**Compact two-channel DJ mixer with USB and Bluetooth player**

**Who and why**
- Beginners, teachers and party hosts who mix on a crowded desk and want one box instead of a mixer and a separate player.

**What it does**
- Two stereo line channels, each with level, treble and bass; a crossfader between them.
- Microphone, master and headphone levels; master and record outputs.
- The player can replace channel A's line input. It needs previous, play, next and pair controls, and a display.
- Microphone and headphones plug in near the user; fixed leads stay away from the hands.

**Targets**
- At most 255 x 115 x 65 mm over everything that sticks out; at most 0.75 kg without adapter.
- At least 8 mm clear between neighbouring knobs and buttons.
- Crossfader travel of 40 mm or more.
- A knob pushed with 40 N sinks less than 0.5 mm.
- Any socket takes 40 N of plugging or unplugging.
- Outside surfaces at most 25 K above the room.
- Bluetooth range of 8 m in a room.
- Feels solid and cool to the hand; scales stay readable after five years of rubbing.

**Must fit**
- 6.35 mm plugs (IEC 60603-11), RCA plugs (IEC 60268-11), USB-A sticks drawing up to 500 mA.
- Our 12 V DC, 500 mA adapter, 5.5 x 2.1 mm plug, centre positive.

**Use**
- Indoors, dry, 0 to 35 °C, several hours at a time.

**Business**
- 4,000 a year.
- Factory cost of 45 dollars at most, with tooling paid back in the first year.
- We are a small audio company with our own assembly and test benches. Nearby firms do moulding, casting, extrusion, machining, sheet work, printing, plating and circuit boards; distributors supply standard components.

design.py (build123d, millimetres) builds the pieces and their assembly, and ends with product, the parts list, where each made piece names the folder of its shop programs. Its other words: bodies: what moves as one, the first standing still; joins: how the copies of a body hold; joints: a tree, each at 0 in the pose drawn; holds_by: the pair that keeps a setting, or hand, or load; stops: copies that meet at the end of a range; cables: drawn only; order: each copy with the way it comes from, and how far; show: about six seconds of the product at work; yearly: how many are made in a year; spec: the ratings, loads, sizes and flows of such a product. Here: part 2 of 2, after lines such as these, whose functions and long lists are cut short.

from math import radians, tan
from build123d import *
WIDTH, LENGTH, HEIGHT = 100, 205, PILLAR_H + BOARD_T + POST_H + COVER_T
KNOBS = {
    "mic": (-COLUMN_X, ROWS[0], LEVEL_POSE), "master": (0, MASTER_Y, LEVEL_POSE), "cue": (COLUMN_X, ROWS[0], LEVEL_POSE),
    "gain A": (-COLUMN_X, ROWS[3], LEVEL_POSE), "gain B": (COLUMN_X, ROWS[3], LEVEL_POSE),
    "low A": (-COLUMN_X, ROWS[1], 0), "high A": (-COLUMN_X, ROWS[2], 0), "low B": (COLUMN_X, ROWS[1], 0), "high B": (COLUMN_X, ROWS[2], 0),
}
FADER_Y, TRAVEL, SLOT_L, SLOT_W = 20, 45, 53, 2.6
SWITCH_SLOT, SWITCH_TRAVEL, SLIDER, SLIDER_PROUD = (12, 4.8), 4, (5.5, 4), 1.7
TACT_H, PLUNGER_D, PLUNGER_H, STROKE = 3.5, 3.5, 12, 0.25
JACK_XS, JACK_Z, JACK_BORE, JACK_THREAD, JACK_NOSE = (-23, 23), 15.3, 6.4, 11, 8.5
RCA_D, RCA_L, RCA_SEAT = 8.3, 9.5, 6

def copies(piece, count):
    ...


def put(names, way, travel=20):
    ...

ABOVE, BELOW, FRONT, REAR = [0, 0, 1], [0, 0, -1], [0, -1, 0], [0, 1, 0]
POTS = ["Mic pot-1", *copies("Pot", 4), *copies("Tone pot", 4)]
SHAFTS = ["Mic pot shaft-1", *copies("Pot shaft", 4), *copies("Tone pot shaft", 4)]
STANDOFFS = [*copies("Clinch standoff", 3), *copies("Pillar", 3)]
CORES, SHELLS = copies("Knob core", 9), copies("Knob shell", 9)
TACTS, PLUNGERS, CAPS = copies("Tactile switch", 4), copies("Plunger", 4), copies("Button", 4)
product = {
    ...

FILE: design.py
    "order": [
        {"put": ["Base-1"]},
        put(STANDOFFS, BELOW, 30),
        put(["Antenna-1"], REAR), put(["Antenna nut-1"], FRONT),
        {"group": "rear", "steps": [
            {"put": ["Rear board-1"]},
            *[put([block, *copies("RCA barrel", 8)[4 * i:4 * i + 4]], ABOVE) for i, block in enumerate(copies("RCA block", 2))],
            put(["DC inlet-1"], ABOVE), put(["Power switch-1", "Power slider-1"], ABOVE)]},
        {"put": ["@rear"], "path": [[0, -RCA_L - 1, 0], [0, 0, 45]]},
        put(copies("Rear screw", 3), ABOVE),  # only started, and tightened once the sockets are drawn to the wall
        put(copies("Block screw", 2), REAR), put(["Inlet nut-1"], REAR),
        {"group": "front", "steps": [
            {"put": ["Front board-1"]}, *[put([*unit], FRONT) for unit in zip(copies("Jack", 2), copies("Jack contact", 2))],
            put(copies("Spacer", 2), FRONT), put(copies("Spacer screw", 2), REAR)]},
        {"put": ["@front"], "path": [[0, JACK_NOSE + 1, 0], [0, 0, 45]]},
        put(copies("Jack nut", 2), FRONT),
        put(copies("Front screw", 2), FRONT),
        {"group": "window", "steps": [{"put": ["Bezel-1"]}, put(["Pane-1"], ABOVE)]},
        {"group": "top", "steps": [
            {"put": ["Main board-1"]},
            *[put([*unit], ABOVE) for unit in [*zip(POTS, SHAFTS), *zip(TACTS, PLUNGERS), ("Fader-1", "Fader lever-1"), ("Source switch-1", "Source slider-1")]],
            put(["USB socket-1", "LED-1", "LCD-1"], ABOVE),
            put(copies("Post", 6), ABOVE), put(copies("Board screw", 6), BELOW),
            put(CAPS, ABOVE), put(["@window"], ABOVE), put(["Cover-1"], ABOVE, 50), put(copies("Top screw", 6), ABOVE)]},
        put(["@top"], ABOVE, 50),  # after both harnesses and the antenna are plugged in; the pillars set its height
        put(copies("Side screw", 4)[:2], [-1, 0, 0]),
        put(copies("Side screw", 4)[2:], [1, 0, 0]),
        *[step for name, core, shell in zip(KNOBS, CORES, SHELLS) for step in (
            {"group": f"{name} knob", "steps": [{"put": [shell]}, put([core], BELOW)]}, put([f"@{name} knob"], ABOVE))],
        put(["Fader cap-1"], ABOVE),
        put(copies("Foot", 4), BELOW),
    ],
    "show": [
        {"move": {"power": SWITCH_TRAVEL}, "seconds": 0.3},
        {"light": True, "seconds": 0.3},
        {"move": {"play": STROKE}, "seconds": 0.3},
        {"move": {"play": 0, "crossfader": -TRAVEL / 2}, "seconds": 0.7},
        {"move": {"gain A": 200, "gain B": 200, "master": 220, "cue": 150, "mic": 100}, "seconds": 1.2},
        {"move": {"low A": -120, "high B": 90}, "seconds": 0.8},
        {"move": {"crossfader": TRAVEL / 2}, "seconds": 1.5},
        {"move": {"source": -SWITCH_TRAVEL}, "seconds": 0.4},
        {"move": {"crossfader": 0, "low A": 0, "high B": 0}, "seconds": 0.8},
    ],
    "spec": {"size": [WIDTH, 230, 55], "grams": 650, "volts": 12, "watts": 6},
}
